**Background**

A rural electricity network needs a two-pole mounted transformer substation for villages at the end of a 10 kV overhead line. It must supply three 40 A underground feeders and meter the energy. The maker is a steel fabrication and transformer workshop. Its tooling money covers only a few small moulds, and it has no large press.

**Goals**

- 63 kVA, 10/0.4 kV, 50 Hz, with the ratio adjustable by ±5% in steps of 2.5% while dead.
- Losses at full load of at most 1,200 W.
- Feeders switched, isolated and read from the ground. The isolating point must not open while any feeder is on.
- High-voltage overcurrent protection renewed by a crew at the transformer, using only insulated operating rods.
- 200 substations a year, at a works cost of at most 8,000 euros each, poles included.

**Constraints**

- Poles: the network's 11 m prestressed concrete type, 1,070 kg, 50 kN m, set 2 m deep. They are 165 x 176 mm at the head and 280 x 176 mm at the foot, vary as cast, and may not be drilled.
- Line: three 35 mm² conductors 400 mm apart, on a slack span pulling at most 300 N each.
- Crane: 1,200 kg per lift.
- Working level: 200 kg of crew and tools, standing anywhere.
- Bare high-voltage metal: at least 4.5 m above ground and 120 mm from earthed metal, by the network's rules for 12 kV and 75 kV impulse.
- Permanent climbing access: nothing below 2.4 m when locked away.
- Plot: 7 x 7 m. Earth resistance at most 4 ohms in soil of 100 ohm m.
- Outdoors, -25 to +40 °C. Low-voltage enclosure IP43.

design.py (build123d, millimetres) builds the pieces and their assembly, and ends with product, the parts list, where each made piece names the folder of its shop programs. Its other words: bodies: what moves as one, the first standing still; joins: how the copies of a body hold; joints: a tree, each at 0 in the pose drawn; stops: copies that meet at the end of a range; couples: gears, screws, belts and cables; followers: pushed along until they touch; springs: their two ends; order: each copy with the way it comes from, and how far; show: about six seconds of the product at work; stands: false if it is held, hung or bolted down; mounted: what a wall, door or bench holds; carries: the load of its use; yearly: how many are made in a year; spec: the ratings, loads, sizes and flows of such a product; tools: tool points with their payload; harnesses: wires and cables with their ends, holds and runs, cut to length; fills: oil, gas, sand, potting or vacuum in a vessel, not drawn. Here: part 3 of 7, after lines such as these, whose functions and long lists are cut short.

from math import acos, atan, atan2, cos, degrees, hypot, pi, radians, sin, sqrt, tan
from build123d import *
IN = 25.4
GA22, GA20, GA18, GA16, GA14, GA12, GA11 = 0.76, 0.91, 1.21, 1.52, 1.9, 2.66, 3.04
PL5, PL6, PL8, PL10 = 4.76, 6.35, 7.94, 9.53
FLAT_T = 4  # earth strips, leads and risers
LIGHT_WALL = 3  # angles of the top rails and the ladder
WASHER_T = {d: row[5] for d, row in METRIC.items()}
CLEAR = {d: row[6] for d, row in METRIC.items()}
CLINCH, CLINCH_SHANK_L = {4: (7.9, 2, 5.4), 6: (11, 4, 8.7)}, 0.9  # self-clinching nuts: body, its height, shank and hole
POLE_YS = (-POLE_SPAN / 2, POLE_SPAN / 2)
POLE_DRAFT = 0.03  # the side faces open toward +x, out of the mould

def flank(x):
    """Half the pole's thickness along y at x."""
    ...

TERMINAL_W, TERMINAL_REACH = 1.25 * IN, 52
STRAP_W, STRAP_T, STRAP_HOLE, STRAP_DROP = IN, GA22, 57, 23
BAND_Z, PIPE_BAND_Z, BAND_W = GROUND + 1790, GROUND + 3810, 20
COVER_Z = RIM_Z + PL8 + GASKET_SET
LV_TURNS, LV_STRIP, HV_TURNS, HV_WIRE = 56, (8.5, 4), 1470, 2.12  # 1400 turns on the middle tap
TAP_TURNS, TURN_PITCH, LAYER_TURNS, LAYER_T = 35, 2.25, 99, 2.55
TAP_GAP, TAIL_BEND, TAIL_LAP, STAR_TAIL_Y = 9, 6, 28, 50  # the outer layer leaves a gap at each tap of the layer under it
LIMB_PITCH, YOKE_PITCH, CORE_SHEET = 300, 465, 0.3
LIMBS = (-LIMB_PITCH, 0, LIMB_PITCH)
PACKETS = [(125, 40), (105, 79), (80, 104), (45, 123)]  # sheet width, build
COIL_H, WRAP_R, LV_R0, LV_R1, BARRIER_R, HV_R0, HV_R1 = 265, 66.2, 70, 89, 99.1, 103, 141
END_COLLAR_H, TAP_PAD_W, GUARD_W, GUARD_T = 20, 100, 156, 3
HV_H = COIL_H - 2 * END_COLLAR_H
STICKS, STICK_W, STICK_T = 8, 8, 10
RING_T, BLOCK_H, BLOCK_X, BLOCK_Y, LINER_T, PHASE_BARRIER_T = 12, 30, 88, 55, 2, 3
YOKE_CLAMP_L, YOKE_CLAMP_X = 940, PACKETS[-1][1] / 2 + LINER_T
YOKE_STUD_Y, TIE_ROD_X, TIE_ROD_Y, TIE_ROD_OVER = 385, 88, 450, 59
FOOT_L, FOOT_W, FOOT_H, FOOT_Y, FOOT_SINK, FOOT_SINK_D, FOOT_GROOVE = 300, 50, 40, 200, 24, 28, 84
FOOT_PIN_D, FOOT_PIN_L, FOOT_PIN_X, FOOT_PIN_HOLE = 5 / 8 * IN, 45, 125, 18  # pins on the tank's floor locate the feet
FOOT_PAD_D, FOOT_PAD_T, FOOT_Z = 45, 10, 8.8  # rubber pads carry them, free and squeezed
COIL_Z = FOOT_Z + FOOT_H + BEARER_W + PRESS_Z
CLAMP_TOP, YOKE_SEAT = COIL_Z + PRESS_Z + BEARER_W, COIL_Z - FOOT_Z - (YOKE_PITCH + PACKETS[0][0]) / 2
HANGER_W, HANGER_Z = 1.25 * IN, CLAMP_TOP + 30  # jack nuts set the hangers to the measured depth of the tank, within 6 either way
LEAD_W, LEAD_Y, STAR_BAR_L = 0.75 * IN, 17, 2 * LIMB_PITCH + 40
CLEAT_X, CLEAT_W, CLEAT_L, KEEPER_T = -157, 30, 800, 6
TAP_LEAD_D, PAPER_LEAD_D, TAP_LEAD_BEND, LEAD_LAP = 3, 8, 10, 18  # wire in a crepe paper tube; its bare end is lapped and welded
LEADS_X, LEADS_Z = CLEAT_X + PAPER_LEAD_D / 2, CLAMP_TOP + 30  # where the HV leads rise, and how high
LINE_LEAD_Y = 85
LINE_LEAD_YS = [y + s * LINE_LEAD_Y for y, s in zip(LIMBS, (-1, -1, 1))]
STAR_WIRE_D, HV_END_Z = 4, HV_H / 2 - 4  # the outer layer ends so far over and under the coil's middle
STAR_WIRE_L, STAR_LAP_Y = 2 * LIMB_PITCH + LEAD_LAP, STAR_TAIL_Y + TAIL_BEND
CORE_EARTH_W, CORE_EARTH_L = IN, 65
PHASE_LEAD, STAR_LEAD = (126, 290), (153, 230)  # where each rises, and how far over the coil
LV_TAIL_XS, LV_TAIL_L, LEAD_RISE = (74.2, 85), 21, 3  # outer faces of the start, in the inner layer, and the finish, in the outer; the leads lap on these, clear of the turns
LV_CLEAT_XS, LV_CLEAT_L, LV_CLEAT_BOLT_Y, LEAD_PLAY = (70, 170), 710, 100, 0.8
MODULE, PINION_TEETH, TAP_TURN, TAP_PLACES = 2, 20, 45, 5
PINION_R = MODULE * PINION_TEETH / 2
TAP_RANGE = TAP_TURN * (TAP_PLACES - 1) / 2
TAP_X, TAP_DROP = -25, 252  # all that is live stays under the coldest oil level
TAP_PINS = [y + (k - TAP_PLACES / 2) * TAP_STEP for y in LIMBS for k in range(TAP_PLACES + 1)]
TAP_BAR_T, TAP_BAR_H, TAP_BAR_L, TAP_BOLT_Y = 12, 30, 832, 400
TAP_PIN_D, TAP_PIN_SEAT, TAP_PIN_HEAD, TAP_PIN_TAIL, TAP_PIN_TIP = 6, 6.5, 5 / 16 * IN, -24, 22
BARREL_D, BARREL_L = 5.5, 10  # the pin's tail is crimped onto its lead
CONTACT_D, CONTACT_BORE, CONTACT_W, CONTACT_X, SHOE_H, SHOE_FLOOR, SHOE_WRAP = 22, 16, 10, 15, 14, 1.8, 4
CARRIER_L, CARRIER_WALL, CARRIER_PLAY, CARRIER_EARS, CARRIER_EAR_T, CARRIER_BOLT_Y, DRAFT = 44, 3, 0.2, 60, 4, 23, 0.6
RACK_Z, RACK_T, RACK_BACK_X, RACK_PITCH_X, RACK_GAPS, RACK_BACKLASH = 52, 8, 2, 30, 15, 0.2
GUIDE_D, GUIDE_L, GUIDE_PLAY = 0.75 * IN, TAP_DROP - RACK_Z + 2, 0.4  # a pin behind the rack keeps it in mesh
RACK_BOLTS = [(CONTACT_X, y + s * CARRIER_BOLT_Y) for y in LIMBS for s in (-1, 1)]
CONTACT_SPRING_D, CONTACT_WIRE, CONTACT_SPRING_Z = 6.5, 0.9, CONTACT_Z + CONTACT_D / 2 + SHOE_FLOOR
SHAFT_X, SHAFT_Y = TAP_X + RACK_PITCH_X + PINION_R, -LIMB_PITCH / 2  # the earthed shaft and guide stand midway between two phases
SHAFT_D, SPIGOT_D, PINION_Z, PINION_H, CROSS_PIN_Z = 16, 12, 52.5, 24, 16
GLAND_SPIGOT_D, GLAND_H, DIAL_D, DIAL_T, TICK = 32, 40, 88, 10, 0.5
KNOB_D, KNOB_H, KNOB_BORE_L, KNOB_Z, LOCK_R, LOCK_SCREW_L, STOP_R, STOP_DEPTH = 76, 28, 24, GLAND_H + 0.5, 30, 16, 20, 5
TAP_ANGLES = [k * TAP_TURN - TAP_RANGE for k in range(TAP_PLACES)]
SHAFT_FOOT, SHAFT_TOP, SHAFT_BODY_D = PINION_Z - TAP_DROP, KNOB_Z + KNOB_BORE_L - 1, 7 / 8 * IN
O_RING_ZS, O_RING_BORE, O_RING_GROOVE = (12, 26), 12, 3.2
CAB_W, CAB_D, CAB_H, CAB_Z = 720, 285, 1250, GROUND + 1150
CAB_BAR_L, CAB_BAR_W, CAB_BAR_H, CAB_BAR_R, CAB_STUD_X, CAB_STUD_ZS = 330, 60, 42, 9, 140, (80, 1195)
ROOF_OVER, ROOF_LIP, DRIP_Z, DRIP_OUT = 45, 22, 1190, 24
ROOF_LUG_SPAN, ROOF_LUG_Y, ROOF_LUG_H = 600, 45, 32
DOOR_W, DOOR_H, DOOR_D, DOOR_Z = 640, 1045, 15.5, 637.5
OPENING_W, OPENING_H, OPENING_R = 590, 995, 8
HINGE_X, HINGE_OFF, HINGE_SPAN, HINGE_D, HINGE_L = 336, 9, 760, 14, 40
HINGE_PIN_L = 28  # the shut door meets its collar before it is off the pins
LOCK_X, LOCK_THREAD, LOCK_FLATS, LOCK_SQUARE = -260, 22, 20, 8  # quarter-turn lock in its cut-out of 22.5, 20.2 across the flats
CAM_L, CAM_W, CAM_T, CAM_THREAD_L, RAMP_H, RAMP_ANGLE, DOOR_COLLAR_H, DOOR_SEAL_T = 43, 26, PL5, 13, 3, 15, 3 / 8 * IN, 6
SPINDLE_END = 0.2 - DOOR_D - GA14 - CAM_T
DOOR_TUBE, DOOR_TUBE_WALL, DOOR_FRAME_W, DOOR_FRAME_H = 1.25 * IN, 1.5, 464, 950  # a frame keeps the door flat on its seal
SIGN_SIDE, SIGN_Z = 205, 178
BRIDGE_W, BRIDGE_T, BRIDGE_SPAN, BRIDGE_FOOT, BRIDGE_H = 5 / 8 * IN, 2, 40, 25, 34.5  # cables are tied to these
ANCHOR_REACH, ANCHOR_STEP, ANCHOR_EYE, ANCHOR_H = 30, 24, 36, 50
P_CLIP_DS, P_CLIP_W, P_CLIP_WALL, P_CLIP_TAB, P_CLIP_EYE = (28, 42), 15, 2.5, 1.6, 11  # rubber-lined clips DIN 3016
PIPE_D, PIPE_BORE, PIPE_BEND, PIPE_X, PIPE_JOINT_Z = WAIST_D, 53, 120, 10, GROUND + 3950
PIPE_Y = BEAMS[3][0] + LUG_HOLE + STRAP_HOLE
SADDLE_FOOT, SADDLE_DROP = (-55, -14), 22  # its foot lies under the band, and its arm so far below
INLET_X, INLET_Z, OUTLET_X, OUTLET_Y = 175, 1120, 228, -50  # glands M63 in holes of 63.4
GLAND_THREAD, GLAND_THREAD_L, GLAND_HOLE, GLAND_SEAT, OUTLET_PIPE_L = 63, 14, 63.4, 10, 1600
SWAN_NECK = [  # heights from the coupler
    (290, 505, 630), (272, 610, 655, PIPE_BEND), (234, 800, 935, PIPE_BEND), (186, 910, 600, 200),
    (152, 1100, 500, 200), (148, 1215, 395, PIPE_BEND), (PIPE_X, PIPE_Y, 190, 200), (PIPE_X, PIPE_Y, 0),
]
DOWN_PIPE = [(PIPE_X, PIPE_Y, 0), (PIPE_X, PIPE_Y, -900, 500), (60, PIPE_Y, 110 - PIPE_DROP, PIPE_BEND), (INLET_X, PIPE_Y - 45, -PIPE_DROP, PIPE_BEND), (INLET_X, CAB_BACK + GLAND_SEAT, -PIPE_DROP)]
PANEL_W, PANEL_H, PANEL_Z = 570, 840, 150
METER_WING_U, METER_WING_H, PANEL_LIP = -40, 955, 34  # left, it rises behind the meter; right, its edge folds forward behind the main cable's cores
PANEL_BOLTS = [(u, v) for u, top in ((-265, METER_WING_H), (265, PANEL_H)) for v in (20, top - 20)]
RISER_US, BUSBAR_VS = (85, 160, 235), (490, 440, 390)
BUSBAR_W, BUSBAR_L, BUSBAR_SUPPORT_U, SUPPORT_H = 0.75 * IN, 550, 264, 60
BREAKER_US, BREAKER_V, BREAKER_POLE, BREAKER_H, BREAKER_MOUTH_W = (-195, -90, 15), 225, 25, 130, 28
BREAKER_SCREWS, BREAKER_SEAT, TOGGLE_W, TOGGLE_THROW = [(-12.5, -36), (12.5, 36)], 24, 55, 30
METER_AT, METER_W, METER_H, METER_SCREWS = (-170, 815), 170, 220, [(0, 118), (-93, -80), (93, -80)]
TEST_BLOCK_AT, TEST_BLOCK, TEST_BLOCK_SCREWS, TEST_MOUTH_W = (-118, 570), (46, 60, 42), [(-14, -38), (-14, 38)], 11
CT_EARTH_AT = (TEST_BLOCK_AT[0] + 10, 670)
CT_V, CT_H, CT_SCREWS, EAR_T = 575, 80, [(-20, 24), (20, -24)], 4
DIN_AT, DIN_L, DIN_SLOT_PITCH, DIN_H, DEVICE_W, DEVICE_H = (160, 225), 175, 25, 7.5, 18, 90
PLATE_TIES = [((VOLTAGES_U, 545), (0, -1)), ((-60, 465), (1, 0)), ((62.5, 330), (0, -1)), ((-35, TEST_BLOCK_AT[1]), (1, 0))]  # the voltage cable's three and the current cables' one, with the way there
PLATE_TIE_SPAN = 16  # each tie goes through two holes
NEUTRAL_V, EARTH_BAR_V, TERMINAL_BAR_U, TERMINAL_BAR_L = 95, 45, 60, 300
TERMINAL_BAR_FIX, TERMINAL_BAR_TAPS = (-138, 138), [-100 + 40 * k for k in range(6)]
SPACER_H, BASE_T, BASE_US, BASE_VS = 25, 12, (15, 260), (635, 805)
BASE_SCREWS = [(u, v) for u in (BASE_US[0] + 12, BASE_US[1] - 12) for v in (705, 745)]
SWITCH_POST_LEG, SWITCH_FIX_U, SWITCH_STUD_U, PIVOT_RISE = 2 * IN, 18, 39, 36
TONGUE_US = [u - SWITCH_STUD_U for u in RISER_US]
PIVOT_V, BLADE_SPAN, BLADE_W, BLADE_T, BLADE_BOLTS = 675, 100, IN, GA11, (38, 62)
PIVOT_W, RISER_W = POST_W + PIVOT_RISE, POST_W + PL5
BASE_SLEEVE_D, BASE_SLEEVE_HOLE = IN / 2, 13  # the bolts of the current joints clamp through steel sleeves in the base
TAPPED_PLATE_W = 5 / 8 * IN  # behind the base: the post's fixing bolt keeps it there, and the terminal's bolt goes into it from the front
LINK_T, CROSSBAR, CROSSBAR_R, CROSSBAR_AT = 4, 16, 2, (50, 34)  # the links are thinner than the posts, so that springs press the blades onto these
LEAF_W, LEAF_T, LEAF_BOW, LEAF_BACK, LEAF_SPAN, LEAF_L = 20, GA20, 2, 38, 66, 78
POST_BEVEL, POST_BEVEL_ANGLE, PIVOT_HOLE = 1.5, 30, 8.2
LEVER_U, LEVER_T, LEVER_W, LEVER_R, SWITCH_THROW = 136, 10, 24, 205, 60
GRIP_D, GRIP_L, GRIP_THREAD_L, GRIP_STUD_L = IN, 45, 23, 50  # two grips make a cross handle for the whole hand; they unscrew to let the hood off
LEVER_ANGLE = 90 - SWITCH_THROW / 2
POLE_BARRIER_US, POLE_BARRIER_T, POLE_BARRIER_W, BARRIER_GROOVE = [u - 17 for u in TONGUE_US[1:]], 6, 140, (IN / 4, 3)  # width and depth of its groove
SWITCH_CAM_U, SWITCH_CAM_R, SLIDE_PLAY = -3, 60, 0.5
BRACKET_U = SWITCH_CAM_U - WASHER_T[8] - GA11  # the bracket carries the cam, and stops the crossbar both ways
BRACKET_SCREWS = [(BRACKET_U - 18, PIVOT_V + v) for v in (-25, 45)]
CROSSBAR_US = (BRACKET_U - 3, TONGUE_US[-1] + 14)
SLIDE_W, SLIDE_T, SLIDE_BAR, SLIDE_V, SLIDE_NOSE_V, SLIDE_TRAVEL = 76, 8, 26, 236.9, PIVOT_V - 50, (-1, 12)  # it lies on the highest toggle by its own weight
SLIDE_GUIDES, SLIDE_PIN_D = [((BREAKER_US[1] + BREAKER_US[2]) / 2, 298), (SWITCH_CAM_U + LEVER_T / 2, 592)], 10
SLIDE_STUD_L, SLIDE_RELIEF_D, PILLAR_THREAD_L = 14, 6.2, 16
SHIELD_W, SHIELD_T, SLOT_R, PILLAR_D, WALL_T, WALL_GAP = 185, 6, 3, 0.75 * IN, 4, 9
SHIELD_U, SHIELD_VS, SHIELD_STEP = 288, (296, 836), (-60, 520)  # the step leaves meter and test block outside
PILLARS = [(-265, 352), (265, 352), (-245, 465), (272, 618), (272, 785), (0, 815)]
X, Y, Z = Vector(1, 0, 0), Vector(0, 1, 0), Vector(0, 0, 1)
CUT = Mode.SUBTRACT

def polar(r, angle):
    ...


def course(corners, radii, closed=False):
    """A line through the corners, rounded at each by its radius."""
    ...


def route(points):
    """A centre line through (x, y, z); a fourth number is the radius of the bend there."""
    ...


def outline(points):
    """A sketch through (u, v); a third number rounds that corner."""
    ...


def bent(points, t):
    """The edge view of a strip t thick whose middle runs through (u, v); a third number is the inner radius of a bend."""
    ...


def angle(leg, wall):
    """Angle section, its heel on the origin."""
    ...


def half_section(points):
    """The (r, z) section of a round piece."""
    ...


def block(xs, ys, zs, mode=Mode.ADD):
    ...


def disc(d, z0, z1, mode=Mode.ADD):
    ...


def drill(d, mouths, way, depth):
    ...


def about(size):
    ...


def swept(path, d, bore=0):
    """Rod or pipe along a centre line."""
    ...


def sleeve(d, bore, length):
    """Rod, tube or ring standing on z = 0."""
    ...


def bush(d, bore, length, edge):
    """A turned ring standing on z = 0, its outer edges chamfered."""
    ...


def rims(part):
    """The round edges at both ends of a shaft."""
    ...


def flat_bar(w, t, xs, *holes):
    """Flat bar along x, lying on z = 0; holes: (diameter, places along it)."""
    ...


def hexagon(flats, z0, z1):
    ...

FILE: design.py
def make_core_foot():
    bolts = [(-TIE_ROD_X, 0), (TIE_ROD_X, 0)]
    with BuildPart() as p:
        block(about(FOOT_L), about(FOOT_W), (0, FOOT_H))
        block(about(FOOT_GROOVE), about(FOOT_W), (YOKE_SEAT, FOOT_H), CUT)  # the yoke stands here
        drill(CLEAR[10], bolts, Z, FOOT_H)
        drill(FOOT_SINK_D, bolts, Z, FOOT_SINK)
        drill(FOOT_PIN_HOLE, [(-FOOT_PIN_X, 0), (FOOT_PIN_X, 0)], Z, FOOT_H)
    return p.part


def make_foot_pin():
    with BuildPart() as p:
        disc(FOOT_PIN_D, 0, FOOT_PIN_L)
        chamfer(p.edges().sort_by(Axis.Z)[-1], 5)
    return p.part


def make_foot_pad():
    return sleeve(FOOT_PAD_D, FOOT_PIN_D - 0.4, FOOT_PAD_T)


def make_core_earth():
    # The core's only earth: clamped against the upper yoke, and bolted to its clamp
    x, half = YOKE_CLAMP_X - LINER_T / 2, LINER_T / 2
    with BuildPart() as p:
        extrude(Plane.XZ * bent([(x, -CORE_EARTH_L - WASHER_T[10]), (x, half, LINER_T), (TIE_ROD_X + 15, half)], LINER_T), CORE_EARTH_W / 2, both=True)
        drill(CLEAR[10], [(TIE_ROD_X, 0)], Z, LINER_T)
    return p.part


def make_lead_cleat():
    # A notched rail on two arms; it keeps the HV and tap leads apart, and clear of clamp and tank
    back, root = CLEAT_X + CLEAT_W, 20 - TIE_ROD_X
    half = [(CLEAT_X, CLEAT_L / 2, 4), (back, CLEAT_L / 2, 4), (back, FOOT_Y + 20, 8), (root, FOOT_Y + 20, 4), (root, FOOT_Y - 20, 4), (back, FOOT_Y - 20, 8)]
    with BuildPart() as p:
        extrude(outline([(x, -y, r) for x, y, r in half] + half[::-1]), RING_T)
        drill(CLEAR[10], [(-TIE_ROD_X, y) for y in (-FOOT_Y, FOOT_Y)], Z, RING_T)
        with BuildSketch(), Locations(*[(CLEAT_X, y) for y in TAP_PINS + LINE_LEAD_YS]):
            SlotCenterToCenter(PAPER_LEAD_D, PAPER_LEAD_D)
        extrude(amount=RING_T, mode=CUT)
    return p.part


def make_lead_keeper():
    return flat_bar(RING_T, KEEPER_T, about(CLEAT_L))


def tap_root(steps, outer=0):
    """Where a tap leaves the last layer but one, or the outer, from the coil's middle."""
    return HV_END_Z - steps * TAP_TURNS * TURN_PITCH - outer * (steps + 1) * TAP_GAP


def tap_lead_line(steps, bare=True):
    """From the coil's tail, so many tap steps under its top, through the cleat and into a tap pin; without its bare ends it is the way of the tube."""
    foot, z, pin, r = COIL_Z + tap_root(steps) + TAIL_BEND, COVER_Z - TAP_DROP, TAP_X + TAP_PIN_TAIL, TAP_LEAD_BEND
    return route([(LEADS_X, 0, foot + (TAIL_LAP + LEAD_LAP) * (not bare)), (LEADS_X, 0, LEADS_Z, r), *[(pin - 20, 0, at, r) for at in (LEADS_Z, z)], (pin + BARREL_L * bare, 0, z)])


def make_tap_lead():
    return swept(tap_lead_line(0), TAP_LEAD_D)


def make_middle_tap_lead():
    return swept(tap_lead_line(1), TAP_LEAD_D)


def make_long_tap_lead():
    return swept(tap_lead_line(2), TAP_LEAD_D)


def line_lead_line(bare=True):
    """From the top of the innermost layer, up through the collar, along a slot in the end ring and up through the cleat."""
    x, foot, r = -sqrt((HV_R0 + TAP_LEAD_D / 2) ** 2 - LINE_LEAD_Y ** 2), COIL_Z + (HV_H + TAP_LEAD_D) / 2, TAP_LEAD_BEND
    rise, level = x - LEAD_LAP, COIL_Z + (COIL_H + RING_T) / 2
    start = [(x, 0, foot), (rise, 0, foot, r / 2)] if bare else [(rise, 0, foot + r / 2)]
    return route([*start, (rise, 0, level, r), (LEADS_X, 0, level, r), (LEADS_X, 0, LEADS_Z - (not bare))])


def make_line_lead():
    return swept(line_lead_line(), TAP_LEAD_D)


def make_paper_tube(steps):
    return swept(tap_lead_line(steps, bare=False), PAPER_LEAD_D, TAP_LEAD_D)


def make_line_tube():
    return swept(line_lead_line(bare=False), PAPER_LEAD_D, TAP_LEAD_D)


def make_star_wire():
    return sleeve(STAR_WIRE_D, 0, STAR_WIRE_L)


def make_core_wrap():
    return sleeve(2 * LV_R0, 2 * WRAP_R, COIL_H + 2 * RING_T)


def make_lv_coil():
    # Two strips in hand, in two layers; each end is bent up out of its own layer, its strips side by side
    w, t = LV_STRIP
    with BuildPart() as p:
        disc(2 * LV_R1, 0, COIL_H)
        Hole(LV_R0)
        for x, y in zip(LV_TAIL_XS, (LEAD_Y, -LEAD_Y)):
            block((x - t, x), (y - w, y + w), (COIL_H, COIL_H + LV_TAIL_L))
    return p.part


def make_duct_stick():
    return flat_bar(STICK_W, STICK_T, (0, COIL_H))


def make_duct_barrier():
    return sleeve(2 * HV_R0, 2 * BARRIER_R, COIL_H)


def hv_tails():
    """Ways of the six tap tails and the star tail: each is the winding's own wire, doubled, and brought out while its layer is wound."""
    root, x, tails = -HV_R0 - 10, LEADS_X - TAP_LEAD_D, []
    for k, y in enumerate(TAP_PINS[TAP_PLACES + 1:-TAP_PLACES - 1]):
        z, top = tap_root(*divmod(k, 2)), tap_root(k // 2) + TAIL_BEND + TAIL_LAP
        tails.append([(root, y, z), (x, y, z, TAIL_BEND), (x, y, top)])
    return [*tails, [(root, STAR_TAIL_Y, -HV_END_Z), (LEADS_X, STAR_TAIL_Y, -HV_END_Z, TAIL_BEND), (LEADS_X, STAR_LAP_Y + LEAD_LAP, -HV_END_Z)]]


def make_hv_coil():
    # Fourteen layers of 99 turns and one of 84, with 0.3 of paper between: the line enters the first at its top, the star point leaves the last at its bottom.
    # The winding is broken at the top of the outer two; each of these has a tail there, and 35 and 70 turns from there. A flat pad of paper seats the guard.
    tails, gap = [swept(route(way), TAP_LEAD_D) for way in hv_tails()], sleeve(4 * HV_R1, 2 * (HV_R1 - LAYER_T), TAP_GAP)
    with BuildPart() as p:
        with BuildSketch():
            Circle(HV_R1)
            corner, tangent = (-HV_R1, TAP_PAD_W / 2), polar(HV_R1, 180 - 2 * degrees(atan(TAP_PAD_W / 2 / HV_R1)))
            add(outline([(tangent.X, tangent.Y), (*corner, 10), (corner[0], -corner[1], 10), (tangent.X, -tangent.Y), (0, 0)]))
            Circle(HV_R0, mode=CUT)
        extrude(amount=HV_H)
        with Locations(*[(0, 0, (HV_H - TAP_GAP) / 2 + tap_root(steps) + TURN_PITCH) for steps in range(3)]):
            add(gap, mode=CUT)
        with Locations((0, 0, HV_H / 2)):
            add(tails)
    return p.part


def make_tap_guard():
    # It slides down behind the tails, and keeps the heat of their welds off the winding; the welds are then taped
    w, h, half = GUARD_W / 2, COIL_H / 2, TAP_LEAD_D / 2 + 1
    slots = [corner for (_, y, z), *_ in hv_tails() for corner in ((y - half, -h), (y - half, z + half), (y + half, z + half), (y + half, -h))]
    with BuildPart() as p:
        extrude(outline([(-w, -h), *slots, (w, -h), (w, h), (-w, h)]), GUARD_T)
    return p.part


def line_lead_slots(near, far):
    """The line lead takes one of the two."""
    with Locations(*[(-(near + far) / 2, y) for y in (-LINE_LEAD_Y, LINE_LEAD_Y)]):
        SlotCenterToCenter(far - near, PAPER_LEAD_D + 2, mode=CUT)


def make_end_collar():
    with BuildPart() as p:
        with BuildSketch():
            Circle(HV_R1)
            Circle(HV_R0 + 1, mode=CUT)
            line_lead_slots(40, 82)
        extrude(amount=END_COLLAR_H)
    return p.part


def make_end_ring():
    with BuildPart() as p:
        with BuildSketch():
            Circle(HV_R1 + 12)
            Rectangle(2 * LIMB_PITCH, LIMB_PITCH - PHASE_BARRIER_T, mode=Mode.INTERSECT)  # the phase barriers lie on the flats
            Circle(LV_R0 + 0.3, mode=CUT)
            with Locations((LV_R0, 0)):
                RectangleRounded(2 * (HV_R0 - LV_R0) + 4, 2 * LEAD_Y + LEAD_W + 8, 5, mode=CUT)  # the LV leads pass here
            with Locations((-HV_R1 - 16, 0)):
                RectangleRounded(40, TAP_PAD_W, 5, mode=CUT)  # and the tap leads here
            line_lead_slots(74, HV_R1)
            with PolarLocations(LV_R1 + 8, STICKS):
                Circle(6, mode=CUT)  # oil rises through the duct
        extrude(amount=RING_T)
    return p.part


def make_press_block():
    return flat_bar(30, BLOCK_H, about(44))


def make_phase_barrier():
    return flat_bar(2 * HV_R1 - 30, PHASE_BARRIER_T, about(YOKE_PITCH - PACKETS[0][0]))


def coil_lead(tail, x, top):
    root, level = tail + FLAT_T / 2, RING_T + BLOCK_H / 2
    with BuildPart() as p:
        extrude(Plane.XZ * bent([(root, LEAD_RISE), (root, level, FLAT_T), (x, level, 8), (x, top)], FLAT_T), LEAD_W / 2, both=True)
    return p.part


def make_phase_lead():
    return coil_lead(LV_TAIL_XS[0], *PHASE_LEAD)


def make_star_lead():
    return coil_lead(LV_TAIL_XS[1], *STAR_LEAD)


def make_lv_cleat():
    # Bolted on the yoke clamp, it braces all six leads against a short circuit
    with BuildPart() as p:
        with BuildSketch():
            with Locations((sum(LV_CLEAT_XS) / 2, 0)):
                RectangleRounded(LV_CLEAT_XS[1] - LV_CLEAT_XS[0], LV_CLEAT_L, 6)
            with Locations((TIE_ROD_X - 10, -FOOT_Y)):
                RectangleRounded(60, CORE_EARTH_W + 10, 5, mode=CUT)  # for the core's earth
            with Locations(*[(x, y + s * LEAD_Y) for y in LIMBS for (x, _), s in ((PHASE_LEAD, 1), (STAR_LEAD, -1))]):
                SlotCenterToCenter(LEAD_W, FLAT_T + LEAD_PLAY, rotation=90, mode=CUT)
        extrude(amount=RING_T)
        drill(CLEAR[10], [(TIE_ROD_X, y) for y in (-LV_CLEAT_BOLT_Y, LV_CLEAT_BOLT_Y)], Z, RING_T)
    return p.part


def make_star_bar():
    return flat_bar(LEAD_W, FLAT_T, about(STAR_BAR_L))


def make_core_hanger():
    x, top = TIE_ROD_X + 28, COVER_Z - HANGER_Z
    with BuildPart() as p:
        extrude(Plane.XZ * bent([(-x, top), (-x, PL5 / 2, 6), (x, PL5 / 2, 6), (x, top)], PL5), HANGER_W / 2, both=True)
        drill(CLEAR[12], [(-TIE_ROD_X, 0), (TIE_ROD_X, 0)], Z, PL5)
    return p.part


# ---------------------------------------------------------------- tap changer


def make_tap_bar():
    return flat_bar(TAP_BAR_H, TAP_BAR_T, about(TAP_BAR_L), (TAP_PIN_SEAT, TAP_PINS), (CLEAR[8], (-TAP_BOLT_Y, TAP_BOLT_Y)))


def make_tap_hanger():
    return flat_bar(TERMINAL_W, PL5, (-TAP_BAR_H / 2, TAP_DROP), (CLEAR[8], [0]))


def make_tap_pin():
    head, seat, tip, half = TAP_PIN_HEAD / 2, (TAP_PIN_SEAT + 0.05) / 2, TAP_PIN_D / 2, TAP_BAR_T / 2  # its knurled seat is pressed into the bar, up to the head
    with BuildPart() as p:
        barrel = [(0, TAP_PIN_TAIL), (BARREL_D / 2, TAP_PIN_TAIL, 0.5), (BARREL_D / 2, TAP_PIN_TAIL + BARREL_L), (head, TAP_PIN_TAIL + BARREL_L + 2)]
        revolve(half_section([*barrel, (head, -half), (seat, -half), (seat, half - 1), (tip, half), (tip, TAP_PIN_TIP, 1), (0, TAP_PIN_TIP)]), Axis.Z)
        drill(TAP_LEAD_D, [(0, 0, TAP_PIN_TAIL)], Z, BARREL_L)
    return p.part


def shoe_pocket():
    """The carrier's guide for ring and shoe, opening upward."""
    with BuildPart(mode=Mode.PRIVATE) as p:
        with BuildSketch(Plane.XY.offset(TAP_PIN_D / 2)), Locations((CONTACT_X, 0)):
            RectangleRounded(CONTACT_W + CARRIER_PLAY, CONTACT_D + CARRIER_PLAY, 1)
        extrude(amount=RACK_Z, taper=-DRAFT)
    return p.part


def make_contact_carrier():
    # A sleeve round the bar, open at the back for the pins, with a tower for the contact and two ears for the rack
    x, z, slot, nose, wall = TAP_BAR_T / 2 + CARRIER_PLAY, TAP_BAR_H / 2 + CARRIER_PLAY, TAP_PIN_HEAD / 2 + 1, TAP_PIN_TIP + 2, CARRIER_WALL
    half = [
        (nose + wall, slot + wall, 2), (x + wall, slot + wall, 1), (x + wall, z + wall, 2), (-x - wall, z + wall, 2), (-x - wall, slot),
        (-x, slot), (-x, z, 0.6), (x, z, 0.6), (x, slot, 1), (nose, slot, 1),
    ]
    tower, ear, slope, pocket = CONTACT_D / 2 + wall + 0.5, RACK_Z - CARRIER_EAR_T, tan(radians(DRAFT)), shoe_pocket()
    with BuildPart() as p:
        with BuildSketch(Plane.XZ), Locations((CONTACT_X, slot + 1)):
            Rectangle(CONTACT_W + 2 * wall + 1, RACK_Z, align=(Align.CENTER, Align.MIN))
        extrude(amount=CARRIER_EARS / 2, both=True, taper=DRAFT)
        split(bisect_by=Plane.XY.offset(RACK_Z), keep=Keep.BOTTOM)
        for s in (-1, 1):
            roof = [(s * y, ear + (y - CARRIER_BOLT_Y) * slope) for y in (CARRIER_EARS, tower)]
            extrude(Plane.YZ * outline([(s * tower, 0), (s * CARRIER_EARS, 0), roof[0], (*roof[1], 1.5)]), 2 * CONTACT_X, both=True, mode=CUT)
        extrude(Plane.XZ * outline(half + [(u, -v, *r) for u, v, *r in reversed(half)]), CARRIER_L / 2, both=True, taper=DRAFT)
        for s in (-1, 1):
            side = p.faces().filter_by(Axis.Y).sort_by_distance((CONTACT_X, s * tower, RACK_Z / 2))[0]
            fillet(side.edges().filter_by_position(Axis.Z, 0, z + wall), 0.8)  # the tower's root
        add(pocket, mode=CUT)
        drill(CLEAR[5], [(CONTACT_X, y, RACK_Z) for y in (-CARRIER_BOLT_Y, CARRIER_BOLT_Y)], -Z, CARRIER_EAR_T + 1)
    return p.part


def make_contact_ring():
    return bush(CONTACT_D, CONTACT_BORE, CONTACT_W, 0.5)


def make_contact_shoe():
    top = Plane.XY.offset(CONTACT_D / 2 + SHOE_H)
    with BuildPart() as p:
        with BuildSketch(top):
            RectangleRounded(CONTACT_W + CARRIER_PLAY, CONTACT_D + CARRIER_PLAY, 1)
        extrude(amount=-SHOE_H - SHOE_WRAP, taper=DRAFT)
        drill(CONTACT_D, [(-CONTACT_W, 0)], X, 2 * CONTACT_W)
        with BuildSketch(top):
            Circle(CONTACT_SPRING_D / 2 + 0.6)
        extrude(amount=SHOE_FLOOR - SHOE_H, taper=DRAFT, mode=CUT)
        fillet(p.edges(Select.LAST).group_by(Axis.Z)[0], 0.5)
        with BuildSketch(top), GridLocations(0, 15, 1, 2):
            RectangleRounded(6.5, 3.6, 1)
        extrude(amount=-SHOE_H, taper=DRAFT, mode=CUT)
        fillet(p.edges(Select.LAST).group_by(Axis.Z)[0], 0.5)
    return p.part


def make_contact_spring():
    return sleeve(CONTACT_SPRING_D, CONTACT_SPRING_D - 2 * CONTACT_WIRE, RACK_Z - CONTACT_SPRING_Z)


def make_tap_rack():
    slope, gap = tan(radians(20)), pi * MODULE / 4 + RACK_BACKLASH / 2
    with BuildPart() as p:
        block((RACK_BACK_X, RACK_PITCH_X + MODULE), about(2 * LIMBS[-1] + CARRIER_EARS), (0, RACK_T))
        with BuildSketch():
            with Locations((RACK_PITCH_X, SHAFT_Y)), GridLocations(0, pi * MODULE, 1, RACK_GAPS):
                root, tip = gap - 1.25 * MODULE * slope, gap + MODULE * slope
                Polygon((-1.25 * MODULE, -root), (MODULE, -tip), (MODULE, tip), (-1.25 * MODULE, root), align=None)
        extrude(amount=RACK_T, mode=CUT)
        drill(CLEAR[5], RACK_BOLTS, Z, RACK_T)
    return p.part


def make_rack_guide():
    return sleeve(GUIDE_D, 0, GUIDE_L)


def make_tap_pinion():
    base, root, tip = PINION_R * cos(radians(20)), PINION_R - 1.25 * MODULE, PINION_R + MODULE

    def half_tooth(r):
        roll, at_pitch = acos(base / r), radians(20)
        return 90 / PINION_TEETH + degrees(tan(at_pitch) - at_pitch - tan(roll) + roll)

    radii = [base + (tip - base) * k / 5 for k in range(6)]
    with BuildPart() as p:
        with BuildSketch(mode=Mode.PRIVATE) as tooth:
            with BuildLine():
                for s in (-1, 1):
                    Spline(*[polar(r, s * half_tooth(r)) for r in radii])
                Polyline(*[polar(r, s * half_tooth(base)) for r, s in ((base, -1), (root - 1, -1), (root - 1, 1), (base, 1))])
                ThreePointArc(polar(tip, -half_tooth(tip)), (tip, 0), polar(tip, half_tooth(tip)))
            make_face()
        with BuildSketch():
            Circle(root)
            with PolarLocations(0, PINION_TEETH):
                add(tooth.sketch)
        extrude(amount=RACK_T)
        disc(24, RACK_T, PINION_H)
        Hole(SPIGOT_D / 2)
        drill(4, [(0, -12, CROSS_PIN_Z)], Y, 24)
    return p.part


def make_tap_shaft():
    # z = 0 is the underside of the cover
    with BuildPart() as p:
        disc(SHAFT_D - 0.06, -SHAFT_D, KNOB_Z)
        chamfer(rims(p), 0.8)
        disc(SPIGOT_D - 0.04, SHAFT_FOOT, SHAFT_TOP)
        chamfer(rims(p), 0.8)
        disc(SHAFT_BODY_D, SHAFT_FOOT + PINION_H, 0)
        with BuildSketch(Plane.XZ), Locations(*[(O_RING_BORE / 2, z) for z in O_RING_ZS]):
            Rectangle(SHAFT_D, O_RING_GROOVE, align=(Align.MIN, Align.CENTER))
        revolve(axis=Axis.Z, mode=CUT)
        drill(4, [(0, -SPIGOT_D, z + CROSS_PIN_Z) for z in (SHAFT_FOOT, KNOB_Z)], Y, 2 * SPIGOT_D)
    return p.part


def make_tap_gland():
    bore, spigot, dial, under = SHAFT_D / 2, GLAND_SPIGOT_D / 2, DIAL_D / 2, GLAND_H - DIAL_T
    tick = Plane.YZ.offset(LOCK_R) * outline([(0, GLAND_H - TICK), (TICK, GLAND_H), (-TICK, GLAND_H)])
    with BuildPart() as p:
        revolve(half_section([(bore, 2), (bore + 1, 0), (spigot, 0, 0.5), (spigot, PL6), (20, PL6), (20, under, 2), (dial, under, 1), (dial, GLAND_H, 1), (bore, GLAND_H)]), Axis.Z)
        drill(CLEAR[6], [polar(LOCK_R, a) + Z * GLAND_H for a in TAP_ANGLES], -Z, DIAL_T)
        for a in TAP_ANGLES:
            extrude(Rot(0, 0, a) * tick, dial, mode=CUT)  # the lock screw points to these
        with BuildSketch(Plane.XY.offset(GLAND_H)):
            SlotArc(Edge.make_three_point_arc(polar(STOP_R, 180 - TAP_RANGE), polar(STOP_R, 180), polar(STOP_R, 180 + TAP_RANGE)), 5.2)
        extrude(amount=-STOP_DEPTH, mode=CUT)
    return p.part


def make_tap_knob():
    r = KNOB_D / 2
    with BuildPart() as p:
        revolve(half_section([(0, 0), (r, 0, 0.5), (r, DIAL_T, 1), (20, DIAL_T, 1), (20, KNOB_H, 4), (0, KNOB_H)]), Axis.Z)  # the rim is knurled
        drill(SPIGOT_D, [(0, 0)], Z, KNOB_BORE_L)
        drill(4, [(0, -r, CROSS_PIN_Z)], Y, KNOB_D)
        drill(6, [(LOCK_R, 0)], Z, DIAL_T)  # M6, for the lock screw
        drill(5, [(-STOP_R, 0)], Z, 6)
    return p.part

# ---------------------------------------------------------------- cabinet


def make_cabinet_shell():
    x, y = (CAB_W - GA14) / 2, -GA14 / 2
    with BuildPart() as p:
        extrude(bent([(-x, GA14 - CAB_D), (-x, y, GA14), (x, y, GA14), (x, GA14 - CAB_D)], GA14), CAB_H - GA14)
        drill(CLEAR[12], [(s * CAB_STUD_X, 0, z) for s in (-1, 1) for z in CAB_STUD_ZS], -Y, GA14)
        drill(GLAND_HOLE, [(INLET_X, 0, INLET_Z)], -Y, GA14)
    return p.part


def make_cabinet_front():
    with BuildPart() as p:
        with BuildSketch():
            Rectangle(CAB_W, CAB_H - GA14, align=(Align.CENTER, Align.MIN))
            with Locations((0, DOOR_Z)):
                RectangleRounded(OPENING_W, OPENING_H, OPENING_R, mode=CUT)
        extrude(amount=GA14)
    return p.part


def make_cabinet_floor():
    x = CAB_W / 2 - GA14
    with BuildPart() as p:
        extrude(outline([(-x, GA14 - CAB_D), (x, GA14 - CAB_D), (x, -GA14, GA14), (-x, -GA14, GA14)]), GA14)
        drill(GLAND_HOLE, [(OUTLET_X, OUTLET_Y)], Z, GA14)
    return p.part


def make_cabinet_roof():
    y = -CAB_D - ROOF_OVER
    with BuildPart() as p:
        extrude(Plane.YZ * bent([(0, -GA14 / 2), (y, -GA14 / 2, GA14), (y, -ROOF_LIP)], GA14), CAB_W / 2, both=True)
    return p.part


def make_drip_strip():
    with BuildPart() as p:
        extrude(Plane.YZ * bent([(-GA14 / 2, 22), (-GA14 / 2, 6, GA14), (-DRIP_OUT, 0)], GA14), DOOR_W / 2, both=True)
    return p.part


def make_door_collar():
    t = LIGHT_WALL
    a, b = (OPENING_W + t) / 2, (OPENING_H + t) / 2
    with BuildPart() as p:
        extrude(bent([(0.2, -b), (a, -b, OPENING_R), (a, b, OPENING_R), (-a, b, OPENING_R), (-a, -b, OPENING_R), (-0.2, -b)], t), DOOR_COLLAR_H)
    return p.part


def make_door():
    top = DOOR_D - GA14 / 2
    with BuildPart() as p:
        for plane, across, along in ((Plane.XZ, DOOR_W, DOOR_H), (Plane.YZ, DOOR_H, DOOR_W)):
            a = (across - GA14) / 2
            extrude(plane * bent([(-a, 2), (-a, top, GA14), (a, top, GA14), (a, 2)], GA14), along / 2 - 2 * GA14, both=True)
        with BuildSketch(), Locations((LOCK_X, 0)):
            Circle((LOCK_THREAD + 0.5) / 2)
            Rectangle(LOCK_FLATS + 0.2, 2 * LOCK_THREAD, mode=Mode.INTERSECT)
        extrude(amount=DOOR_D, mode=CUT)
    return p.part


def door_tube(length):
    with BuildPart() as p:
        with BuildSketch():
            RectangleRounded(DOOR_TUBE, DOOR_TUBE, 2 * DOOR_TUBE_WALL)
            offset(amount=-DOOR_TUBE_WALL, mode=CUT)
        extrude(amount=length / 2, both=True)
    return p.part


def make_door_stile():
    return door_tube(DOOR_FRAME_H)


def make_door_rail():
    return door_tube(DOOR_FRAME_W - 2 * DOOR_TUBE)


def make_door_seal():
    with BuildPart() as p:
        with BuildSketch():
            RectangleRounded(OPENING_W + 20, OPENING_H + 20, OPENING_R + 10)
            RectangleRounded(OPENING_W - 14, OPENING_H - 14, 2, mode=CUT)
        extrude(amount=DOOR_SEAL_T)
    return p.part


def make_warning_sign():
    with BuildPart() as p:
        extrude(outline([(-SIGN_SIDE / 2, 0, 5), (SIGN_SIDE / 2, 0, 5), (0, SIGN_SIDE * sin(radians(60)), 5)]), GA22)
    return p.part


def make_hinge_pin_half():
    with BuildPart() as p:
        revolve(half_section([(0, -HINGE_L), (HINGE_D / 2, -HINGE_L, 4), (HINGE_D / 2, 0), (4, 0), (4, HINGE_PIN_L, 1), (0, HINGE_PIN_L)]), Axis.Z)
        block(about(5), (0, HINGE_OFF), (4 - HINGE_L, 0))
    return p.part


def make_hinge_socket_half():
    with BuildPart() as p:
        revolve(half_section([(0, 0), (HINGE_D / 2, 0), (HINGE_D / 2, HINGE_L, 4), (0, HINGE_L)]), Axis.Z)
        block((DOOR_W / 2 - HINGE_X, 0), about(5), (0, HINGE_L - 4))
        disc(8.1, 0, HINGE_PIN_L + 2, CUT)
    return p.part


def make_lock_housing():
    with BuildPart() as p:
        revolve(half_section([(6.05, -DOOR_D - GA14 + 0.1), (LOCK_THREAD / 2, -DOOR_D - GA14 + 0.1), (LOCK_THREAD / 2, 0), (14, 0), (14, 5, 2), (8.5, 5), (8.5, -6), (6.05, -6)]), Axis.Z)
        for s in (-1, 1):
            block((s * LOCK_FLATS / 2, s * LOCK_THREAD), about(LOCK_THREAD), (-2 * DOOR_D, 0), CUT)
    return p.part


def make_lock_spindle():
    seat = -DOOR_D - GA14
    with BuildPart() as p:
        disc(12, seat, -6)
        disc(16.5, -6, -3)
        with BuildSketch(Plane.XY.offset(-3)):
            RegularPolygon(5.3, 3, rotation=90)
        extrude(amount=7)
        block(about(LOCK_SQUARE), about(LOCK_SQUARE), (SPINDLE_END, seat))
        drill(6, [(0, 0, SPINDLE_END)], Z, CAM_THREAD_L)  # M6
    return p.part


def make_lock_ring():
    with BuildPart() as p:
        hexagon(27, 0, 5)
        Hole(LOCK_THREAD / 2)
    return p.part


def make_lock_cam():
    y = CAM_W / 2
    with BuildPart() as p:
        extrude(outline([(-CAM_L, -y, 4), (y, -y, 10), (y, y, 10), (-CAM_L, y, 4)]), CAM_T)
        block(about(LOCK_SQUARE + 0.1), about(LOCK_SQUARE + 0.1), (0, CAM_T), CUT)
        extrude(Plane.YZ * outline([(-y, 0), (RAMP_H / tan(radians(RAMP_ANGLE)) - y, 0), (-y, RAMP_H)]), CAM_L, both=True, mode=CUT)  # this ramp draws the door onto its seal
    return p.part


def make_tie_bridge():
    x, low = BRIDGE_SPAN / 2, BRIDGE_T / 2
    half = [(x, BRIDGE_H - low, BRIDGE_T), (x, low, BRIDGE_T), (x + BRIDGE_FOOT, low)]
    with BuildPart() as p:
        extrude(Plane.XZ * bent([(-u, *rest) for u, *rest in reversed(half)] + half, BRIDGE_T), BRIDGE_W / 2, both=True)
    return p.part


def make_cable_anchor():
    # It reaches over a gland's nut; the cable's clip is bolted to its tongue
    t, low = BRIDGE_T, BRIDGE_T / 2
    leg = ANCHOR_REACH + low
    line = [(leg + BRIDGE_FOOT, low), (leg, low, t), (leg, ANCHOR_STEP, t), (low, ANCHOR_STEP, t), (low, ANCHOR_H)]
    with BuildPart() as p:
        extrude(Plane.XZ * bent(line, t), BRIDGE_W / 2, both=True)
        drill(CLEAR[6], [(0, 0, ANCHOR_EYE)], X, t)
    return p.part


def make_cable_clip(d):
    r, eye = d / 2 + P_CLIP_WALL, d / 2 + P_CLIP_EYE
    with BuildPart() as p:
        disc(2 * r, *about(P_CLIP_W))
        extrude(outline([(r, 0), (r - P_CLIP_TAB, 0), (r - P_CLIP_TAB, -eye - P_CLIP_W / 2), (r, -eye - P_CLIP_W / 2)]), P_CLIP_W / 2, both=True)
        disc(d, *about(P_CLIP_W), CUT)
        drill(CLEAR[6], [(r, -eye, 0)], -X, P_CLIP_TAB)
    return p.part


def make_roof_lug():
    with BuildPart() as p:
        extrude(outline([(-24, 0), (24, 0), (15, ROOF_LUG_H, 14), (-15, ROOF_LUG_H, 14)]), PL6 / 2, both=True)
        with Locations((0, ROOF_LUG_H / 2)):
            Hole(8)
    return p.part


def make_cabinet_bar():
    # The edges of its flanges follow the draft of the pole's side
    x, top = (CAB_BAR_W - PL5) / 2, 2 * CAB_BAR_H
    with BuildPart() as p:
        extrude(bent([(-x, top), (-x, PL5 / 2, CAB_BAR_R), (x, PL5 / 2, CAB_BAR_R), (x, top)], PL5), CAB_BAR_L / 2, both=True)
        split(bisect_by=Plane((0, CAB_BAR_H), z_dir=(0, 1, POLE_DRAFT)), keep=Keep.BOTTOM)
        drill(CLEAR[12], [(0, 0, x) for x in (-CAB_STUD_X, CAB_STUD_X)], Y, PL5)
    return p.part


def make_pipe_gland():
    with BuildPart() as p:
        disc(GLAND_THREAD, -GLAND_THREAD_L, 0)
        hexagon(75, 0, GLAND_SEAT)
        disc(74, GLAND_SEAT, 40)
        disc(PIPE_D, GLAND_SEAT, 40, CUT)
        Hole(PIPE_BORE / 2)
    return p.part


def make_gland_nut():
    with BuildPart() as p:
        hexagon(75, 0, 8)
        Hole(GLAND_THREAD / 2)
    return p.part


def make_swan_neck():
    return swept(route(SWAN_NECK), PIPE_D, PIPE_BORE)


def make_down_pipe():
    return swept(route(DOWN_PIPE), PIPE_D, PIPE_BORE)


def make_pipe_saddle():
    heel, toe, knee = ((x, flank(PIPE_X + x) + PL5 / 2) for x in (*SADDLE_FOOT, 0))
    hole = PIPE_Y - STRAP_HOLE - POLE_YS[1]
    with BuildPart() as p:
        extrude(bent([heel, (*knee, PL5), (0, hole + 15)], PL5), TERMINAL_W / 2, both=True)
        extrude(bent([heel, toe], PL5), SADDLE_DROP + BAND_W + 8)
        drill(CLEAR[8], [(-PL5, hole)], X, 2 * PL5)
    return p.part


def make_pipe_coupler():
    return sleeve(PIPE_D + 7, PIPE_D, 100)


def make_outlet_pipe():
    return sleeve(PIPE_D, PIPE_BORE, OUTLET_PIPE_L)


# ---------------------------------------------------------------- LV switchgear


def shifted(points, u, v):
    return [(a + u, b + v) for a, b in points]


SUPPORTS = [(s * BUSBAR_SUPPORT_U, v) for v in BUSBAR_VS for s in (-1, 1)] + [(TERMINAL_BAR_U + u, NEUTRAL_V) for u in TERMINAL_BAR_FIX]
EARTH_BAR_SCREWS = [(TERMINAL_BAR_U + u, EARTH_BAR_V) for u in TERMINAL_BAR_FIX]
BREAKER_FIXINGS = [at for u in BREAKER_US for at in shifted(BREAKER_SCREWS, u, BREAKER_V)]
EAR_FIXINGS = shifted(METER_SCREWS, *METER_AT) + shifted(TEST_BLOCK_SCREWS, *TEST_BLOCK_AT) + [at for u in RISER_US for at in shifted(CT_SCREWS, u, CT_V)]
DIN_FIXINGS = shifted([(u, 0) for u in about(DIN_L - DIN_SLOT_PITCH)], *DIN_AT)
PLATE_NUTS = {4: BREAKER_FIXINGS + EAR_FIXINGS + DIN_FIXINGS, 6: [*BASE_SCREWS, *EARTH_BAR_SCREWS, *BRACKET_SCREWS]}


def make_mounting_plate():
    side, root, lip = PANEL_W / 2, PANEL_H - 3 * GA12, PANEL_H - GA12 / 2
    with BuildPart() as p:
        extrude(outline([(-side, 0, 5), (side, 0, 5), (side, root), (METER_WING_U, root, 3), (METER_WING_U, METER_WING_H, 5), (-side, METER_WING_H, 5)]), -GA12)
        extrude(Plane.YZ * bent([(root, -GA12 / 2), (lip, -GA12 / 2, GA12), (lip, PANEL_LIP)], GA12), side, dir=X)
        drill(CLEAR[10], PANEL_BOLTS, -Z, GA12)
        drill(CLEAR[6], [*SUPPORTS, *PILLARS, *SLIDE_GUIDES, CT_EARTH_AT], -Z, GA12)
        drill(CLEAR[5], [(u - b * off, v + a * off) for (u, v), (a, b) in PLATE_TIES for off in about(PLATE_TIE_SPAN)], -Z, GA12)
        for d, places in PLATE_NUTS.items():
            drill(CLINCH[d][2], places, -Z, GA12)
    return p.part


def make_spacer():
    return sleeve(5 / 8 * IN, CLEAR[6], SPACER_H)


def make_switch_base():
    rows = (PIVOT_V, PIVOT_V + BLADE_SPAN)
    with BuildPart() as p:
        block(BASE_US, BASE_VS, (0, BASE_T))
        drill(CLEAR[6], BASE_SCREWS + [(u + SWITCH_FIX_U, v) for u in TONGUE_US for v in rows], Z, BASE_T)
        drill(BASE_SLEEVE_HOLE, [(u, v) for u in RISER_US for v in rows], Z, BASE_T)
        with Locations(*[(u, 0) for u in POLE_BARRIER_US]):
            block(about(BARRIER_GROOVE[0]), BASE_VS, (BASE_T - BARRIER_GROOVE[1], BASE_T), CUT)
    return p.part


def make_pole_barrier():
    # It is low where the crossbar passes
    (near, far), root, high = (v - PIVOT_V for v in BASE_VS), -PIVOT_RISE - BARRIER_GROOVE[1], POLE_BARRIER_W - PIVOT_W
    rise, low = CROSSBAR_AT[0] + 26, CROSSBAR_AT[1] - CROSSBAR / 2 - 3
    with BuildPart() as p:
        extrude(outline([(near, root), (far, root), (far, high, 6), (rise, high, 6), (rise, low, 6), (near, low, 6)]), POLE_BARRIER_T / 2, both=True)
    return p.part


def make_base_sleeve():
    return sleeve(BASE_SLEEVE_D, CLEAR[8], BASE_T)


def make_tapped_plate():
    return flat_bar(TAPPED_PLATE_W, PL8, (SWITCH_FIX_U - TAPPED_PLATE_W / 2, SWITCH_STUD_U + TAPPED_PLATE_W / 2), (6, [SWITCH_FIX_U]), (8, [SWITCH_STUD_U]))  # M6 and M8


def switch_post(section):
    extrude(section, BLADE_W / 2, both=True)
    drill(CLEAR[6], [(SWITCH_FIX_U, 0)], Y, PL5)
    drill(CLEAR[8], [(SWITCH_STUD_U, 0)], Y, PL5)


def make_hinge_post():
    with BuildPart() as p:
        switch_post(angle(SWITCH_POST_LEG, PL5))
        drill(PIVOT_HOLE, [(0, PIVOT_RISE)], X, PL5)
    return p.part


def make_contact_post():
    leg = SWITCH_POST_LEG
    knee = leg - POST_BEVEL / tan(radians(POST_BEVEL_ANGLE))  # bevelled from here, to lead the blades in
    with BuildPart() as p:
        switch_post(outline([(0, 0), (leg, 0), (leg, PL5), (PL5, PL5), (PL5, knee), (PL5 - POST_BEVEL, leg), (POST_BEVEL, leg), (0, knee)]))
    return p.part


def make_switch_blade():
    with BuildPart() as p:
        with BuildSketch(), Locations((BLADE_SPAN / 2, 0)):
            SlotCenterToCenter(BLADE_SPAN, BLADE_W)
        extrude(amount=BLADE_T)
        drill(PIVOT_HOLE, [(0, 0)], Z, BLADE_T)
        drill(CLEAR[5], [(x, 0) for x in BLADE_BOLTS], Z, BLADE_T)
    return p.part


def make_blade_spring():
    # A bow that the two bolts flatten; its ends press the blade onto hinge post and contact post
    low, high = LEAF_T / 2, LEAF_BOW + LEAF_T / 2
    half = [(LEAF_BACK / 2, high, 4 * LEAF_T), (LEAF_SPAN / 2, low, 4 * LEAF_T), (LEAF_L / 2, low)]
    with BuildPart() as p:
        extrude(Plane.XZ * Pos(BLADE_SPAN / 2, 0) * bent([(-u, *rest) for u, *rest in reversed(half)] + half, LEAF_T), LEAF_W / 2, both=True)
        drill(CLEAR[5], [(x, 0, LEAF_BOW) for x in BLADE_BOLTS], Z, LEAF_T)
    return p.part


def crossbar_seat(t):
    with BuildSketch(mode=Mode.PRIVATE) as seat, Locations(CROSSBAR_AT):
        RectangleRounded(CROSSBAR + 0.1, CROSSBAR + 0.1, CROSSBAR_R)
    extrude(seat.sketch, t, mode=CUT)


def make_blade_link():
    u, w = CROSSBAR_AT
    with BuildPart() as p:
        extrude(outline([(u - 22, -10, 4), (u + 22, -10, 4), (u + 17, w + 17, 8), (u - 17, w + 17, 8)]), LINK_T)
        drill(CLEAR[5], [(x, 0) for x in BLADE_BOLTS], Z, LINK_T)
        crossbar_seat(LINK_T)
    return p.part


def make_switch_crossbar():
    with BuildPart() as p:
        with BuildSketch():
            RectangleRounded(CROSSBAR, CROSSBAR, CROSSBAR_R)
        extrude(amount=CROSSBAR_US[1] - CROSSBAR_US[0])
    return p.part


def make_switch_lever():
    knee, tip = polar(95, LEVER_ANGLE), polar(LEVER_R, LEVER_ANGLE)
    with BuildPart() as p:
        with BuildSketch() as sketch:
            SlotArc(course([Vector(*CROSSBAR_AT), knee, tip], [0, 2 * LEVER_W, 0]), LEVER_W)
            with Locations(CROSSBAR_AT):
                Circle(19)
            fillet(sketch.vertices().sort_by_distance((Vector(*CROSSBAR_AT) * 4 + knee) / 5)[:2], 8)
        extrude(amount=LEVER_T)
        drill(PIVOT_HOLE, [tip], Z, LEVER_T)
        crossbar_seat(LEVER_T)
    return p.part


def make_switch_grip():
    with BuildPart() as p:
        disc(GRIP_D, 0, GRIP_L)
        fillet(p.edges().sort_by(Axis.Z)[-1], 6)
        drill(8, [(0, 0)], Z, GRIP_THREAD_L)  # M8
    return p.part


def make_switch_cam():
    # Shut, its flat heel lies over the slide's nose; open, its rim keeps the slide down, and the breakers off
    (u, w), r, heel = CROSSBAR_AT, SWITCH_CAM_R, SLIDE_W + SLIDE_T + SLIDE_PLAY - PIVOT_W
    with BuildPart() as p:
        with BuildSketch():
            add(outline([(-r, heel), (-32, heel, 8), (-3, -17, 12), (u + 19, w - 17, 12), (u + 19, r, 25), (-r, r)]))
            add(outline([(-r, -r), (2 * r, -r), (2 * r, r), (-r, r, r)]), mode=Mode.INTERSECT)
        extrude(amount=LEVER_T)
        drill(PIVOT_HOLE, [(0, 0)], Z, LEVER_T)
        crossbar_seat(LEVER_T)
    return p.part


def make_switch_bracket():
    # Shut, the crossbar lies on its ledge; open, against its horn
    def thrown(along, out, *r):
        at = polar(along, SWITCH_THROW) + polar(out, SWITCH_THROW + 90)
        return (at.X, at.Y, *r)

    (ledge, horn), (near, far), t = (CROSSBAR_AT[1] + w for w in about(CROSSBAR)), (-45, 65), GA11
    root, tip = 3 * t - PIVOT_W, CROSSBAR_AT[0] + 12
    with BuildPart() as p:
        extrude(outline([(near, root), (far, root), (far, ledge, 3), (38, ledge, 3), thrown(22, horn, 3), thrown(tip, horn, 3), thrown(tip, horn + 20, 6), (near, 46, 10)]), t)
        extrude(Plane.YZ.offset(near) * bent([(root, t / 2), (t / 2 - PIVOT_W, t / 2, t), (t / 2 - PIVOT_W, -30)], t), far - near, dir=X)
        drill(PIVOT_HOLE, [(0, 0)], Z, t)
        drill(CLEAR[6], [(v - PIVOT_V, -PIVOT_W, u - BRACKET_U) for u, v in BRACKET_SCREWS], Y, t)
    return p.part


def make_interlock_slide():
    (low, _), (high, knee), half, (up, down) = *SLIDE_GUIDES, SLIDE_BAR / 2, SLIDE_TRAVEL
    jog = knee - 25

    def edge(s, end):
        return [(end, SLIDE_V, 3), (end, SLIDE_V + SLIDE_BAR, 3), (low + s * half, SLIDE_V + SLIDE_BAR, 6), (low + s * half, jog - 50 - s * 4, 10), (high + s * half, jog - s * 4, 10), (high + s * half, SLIDE_NOSE_V, 3)]

    with BuildPart() as p:
        with BuildSketch():
            add(outline(edge(1, BREAKER_US[-1] + half) + edge(-1, BREAKER_US[0] - half)[::-1]))
            with Locations(*shifted(SLIDE_GUIDES, 0, (up + down) / 2)):
                SlotOverall(down - up + SLIDE_PIN_D, SLIDE_PIN_D + 0.3, rotation=90, mode=CUT)
        extrude(amount=SLIDE_T)
    return p.part


def make_slide_guide():
    shoulder = SLIDE_W + SLIDE_T + SLIDE_PLAY / 2
    with BuildPart() as p:
        disc(8, shoulder + 2, shoulder + SLIDE_STUD_L)  # M8
        chamfer(p.edges().sort_by(Axis.Z)[-1], 0.8)
        disc(SLIDE_RELIEF_D, shoulder, shoulder + 2)
        disc(SLIDE_PIN_D, SLIDE_W, shoulder)
        disc(5 / 8 * IN, 0, SLIDE_W)
        drill(6, [(0, 0)], Z, PILLAR_THREAD_L)  # M6
    return p.part


def shield_corners(inset):
    (low, high), (u, v) = SHIELD_VS, SHIELD_STEP
    side = SHIELD_U - inset
    return [(side, high - inset), (u + inset, high - inset), (u + inset, v - inset), (-side, v - inset), (-side, low + inset), (side, low + inset)]


def make_shield():
    u, reach = LEVER_U + LEVER_T / 2, polar(LEVER_R, LEVER_ANGLE).X + LEVER_W / 2 + 3
    with BuildPart() as p:
        extrude(outline([(*corner, 2 * WALL_T) for corner in shield_corners(0)]), SHIELD_T)
        with BuildSketch(), Locations((u, PIVOT_V)):
            RectangleRounded(LEVER_T + 1.6, 2 * reach, SLOT_R)
        extrude(amount=SHIELD_T, mode=CUT)
        drill(CLEAR[6], PILLARS, Z, SHIELD_T)
        drill(10, [(u + 20, PIVOT_V - 42)], Z, SHIELD_T)  # a padlock through this hole and the slot keeps the lever off
    return p.part
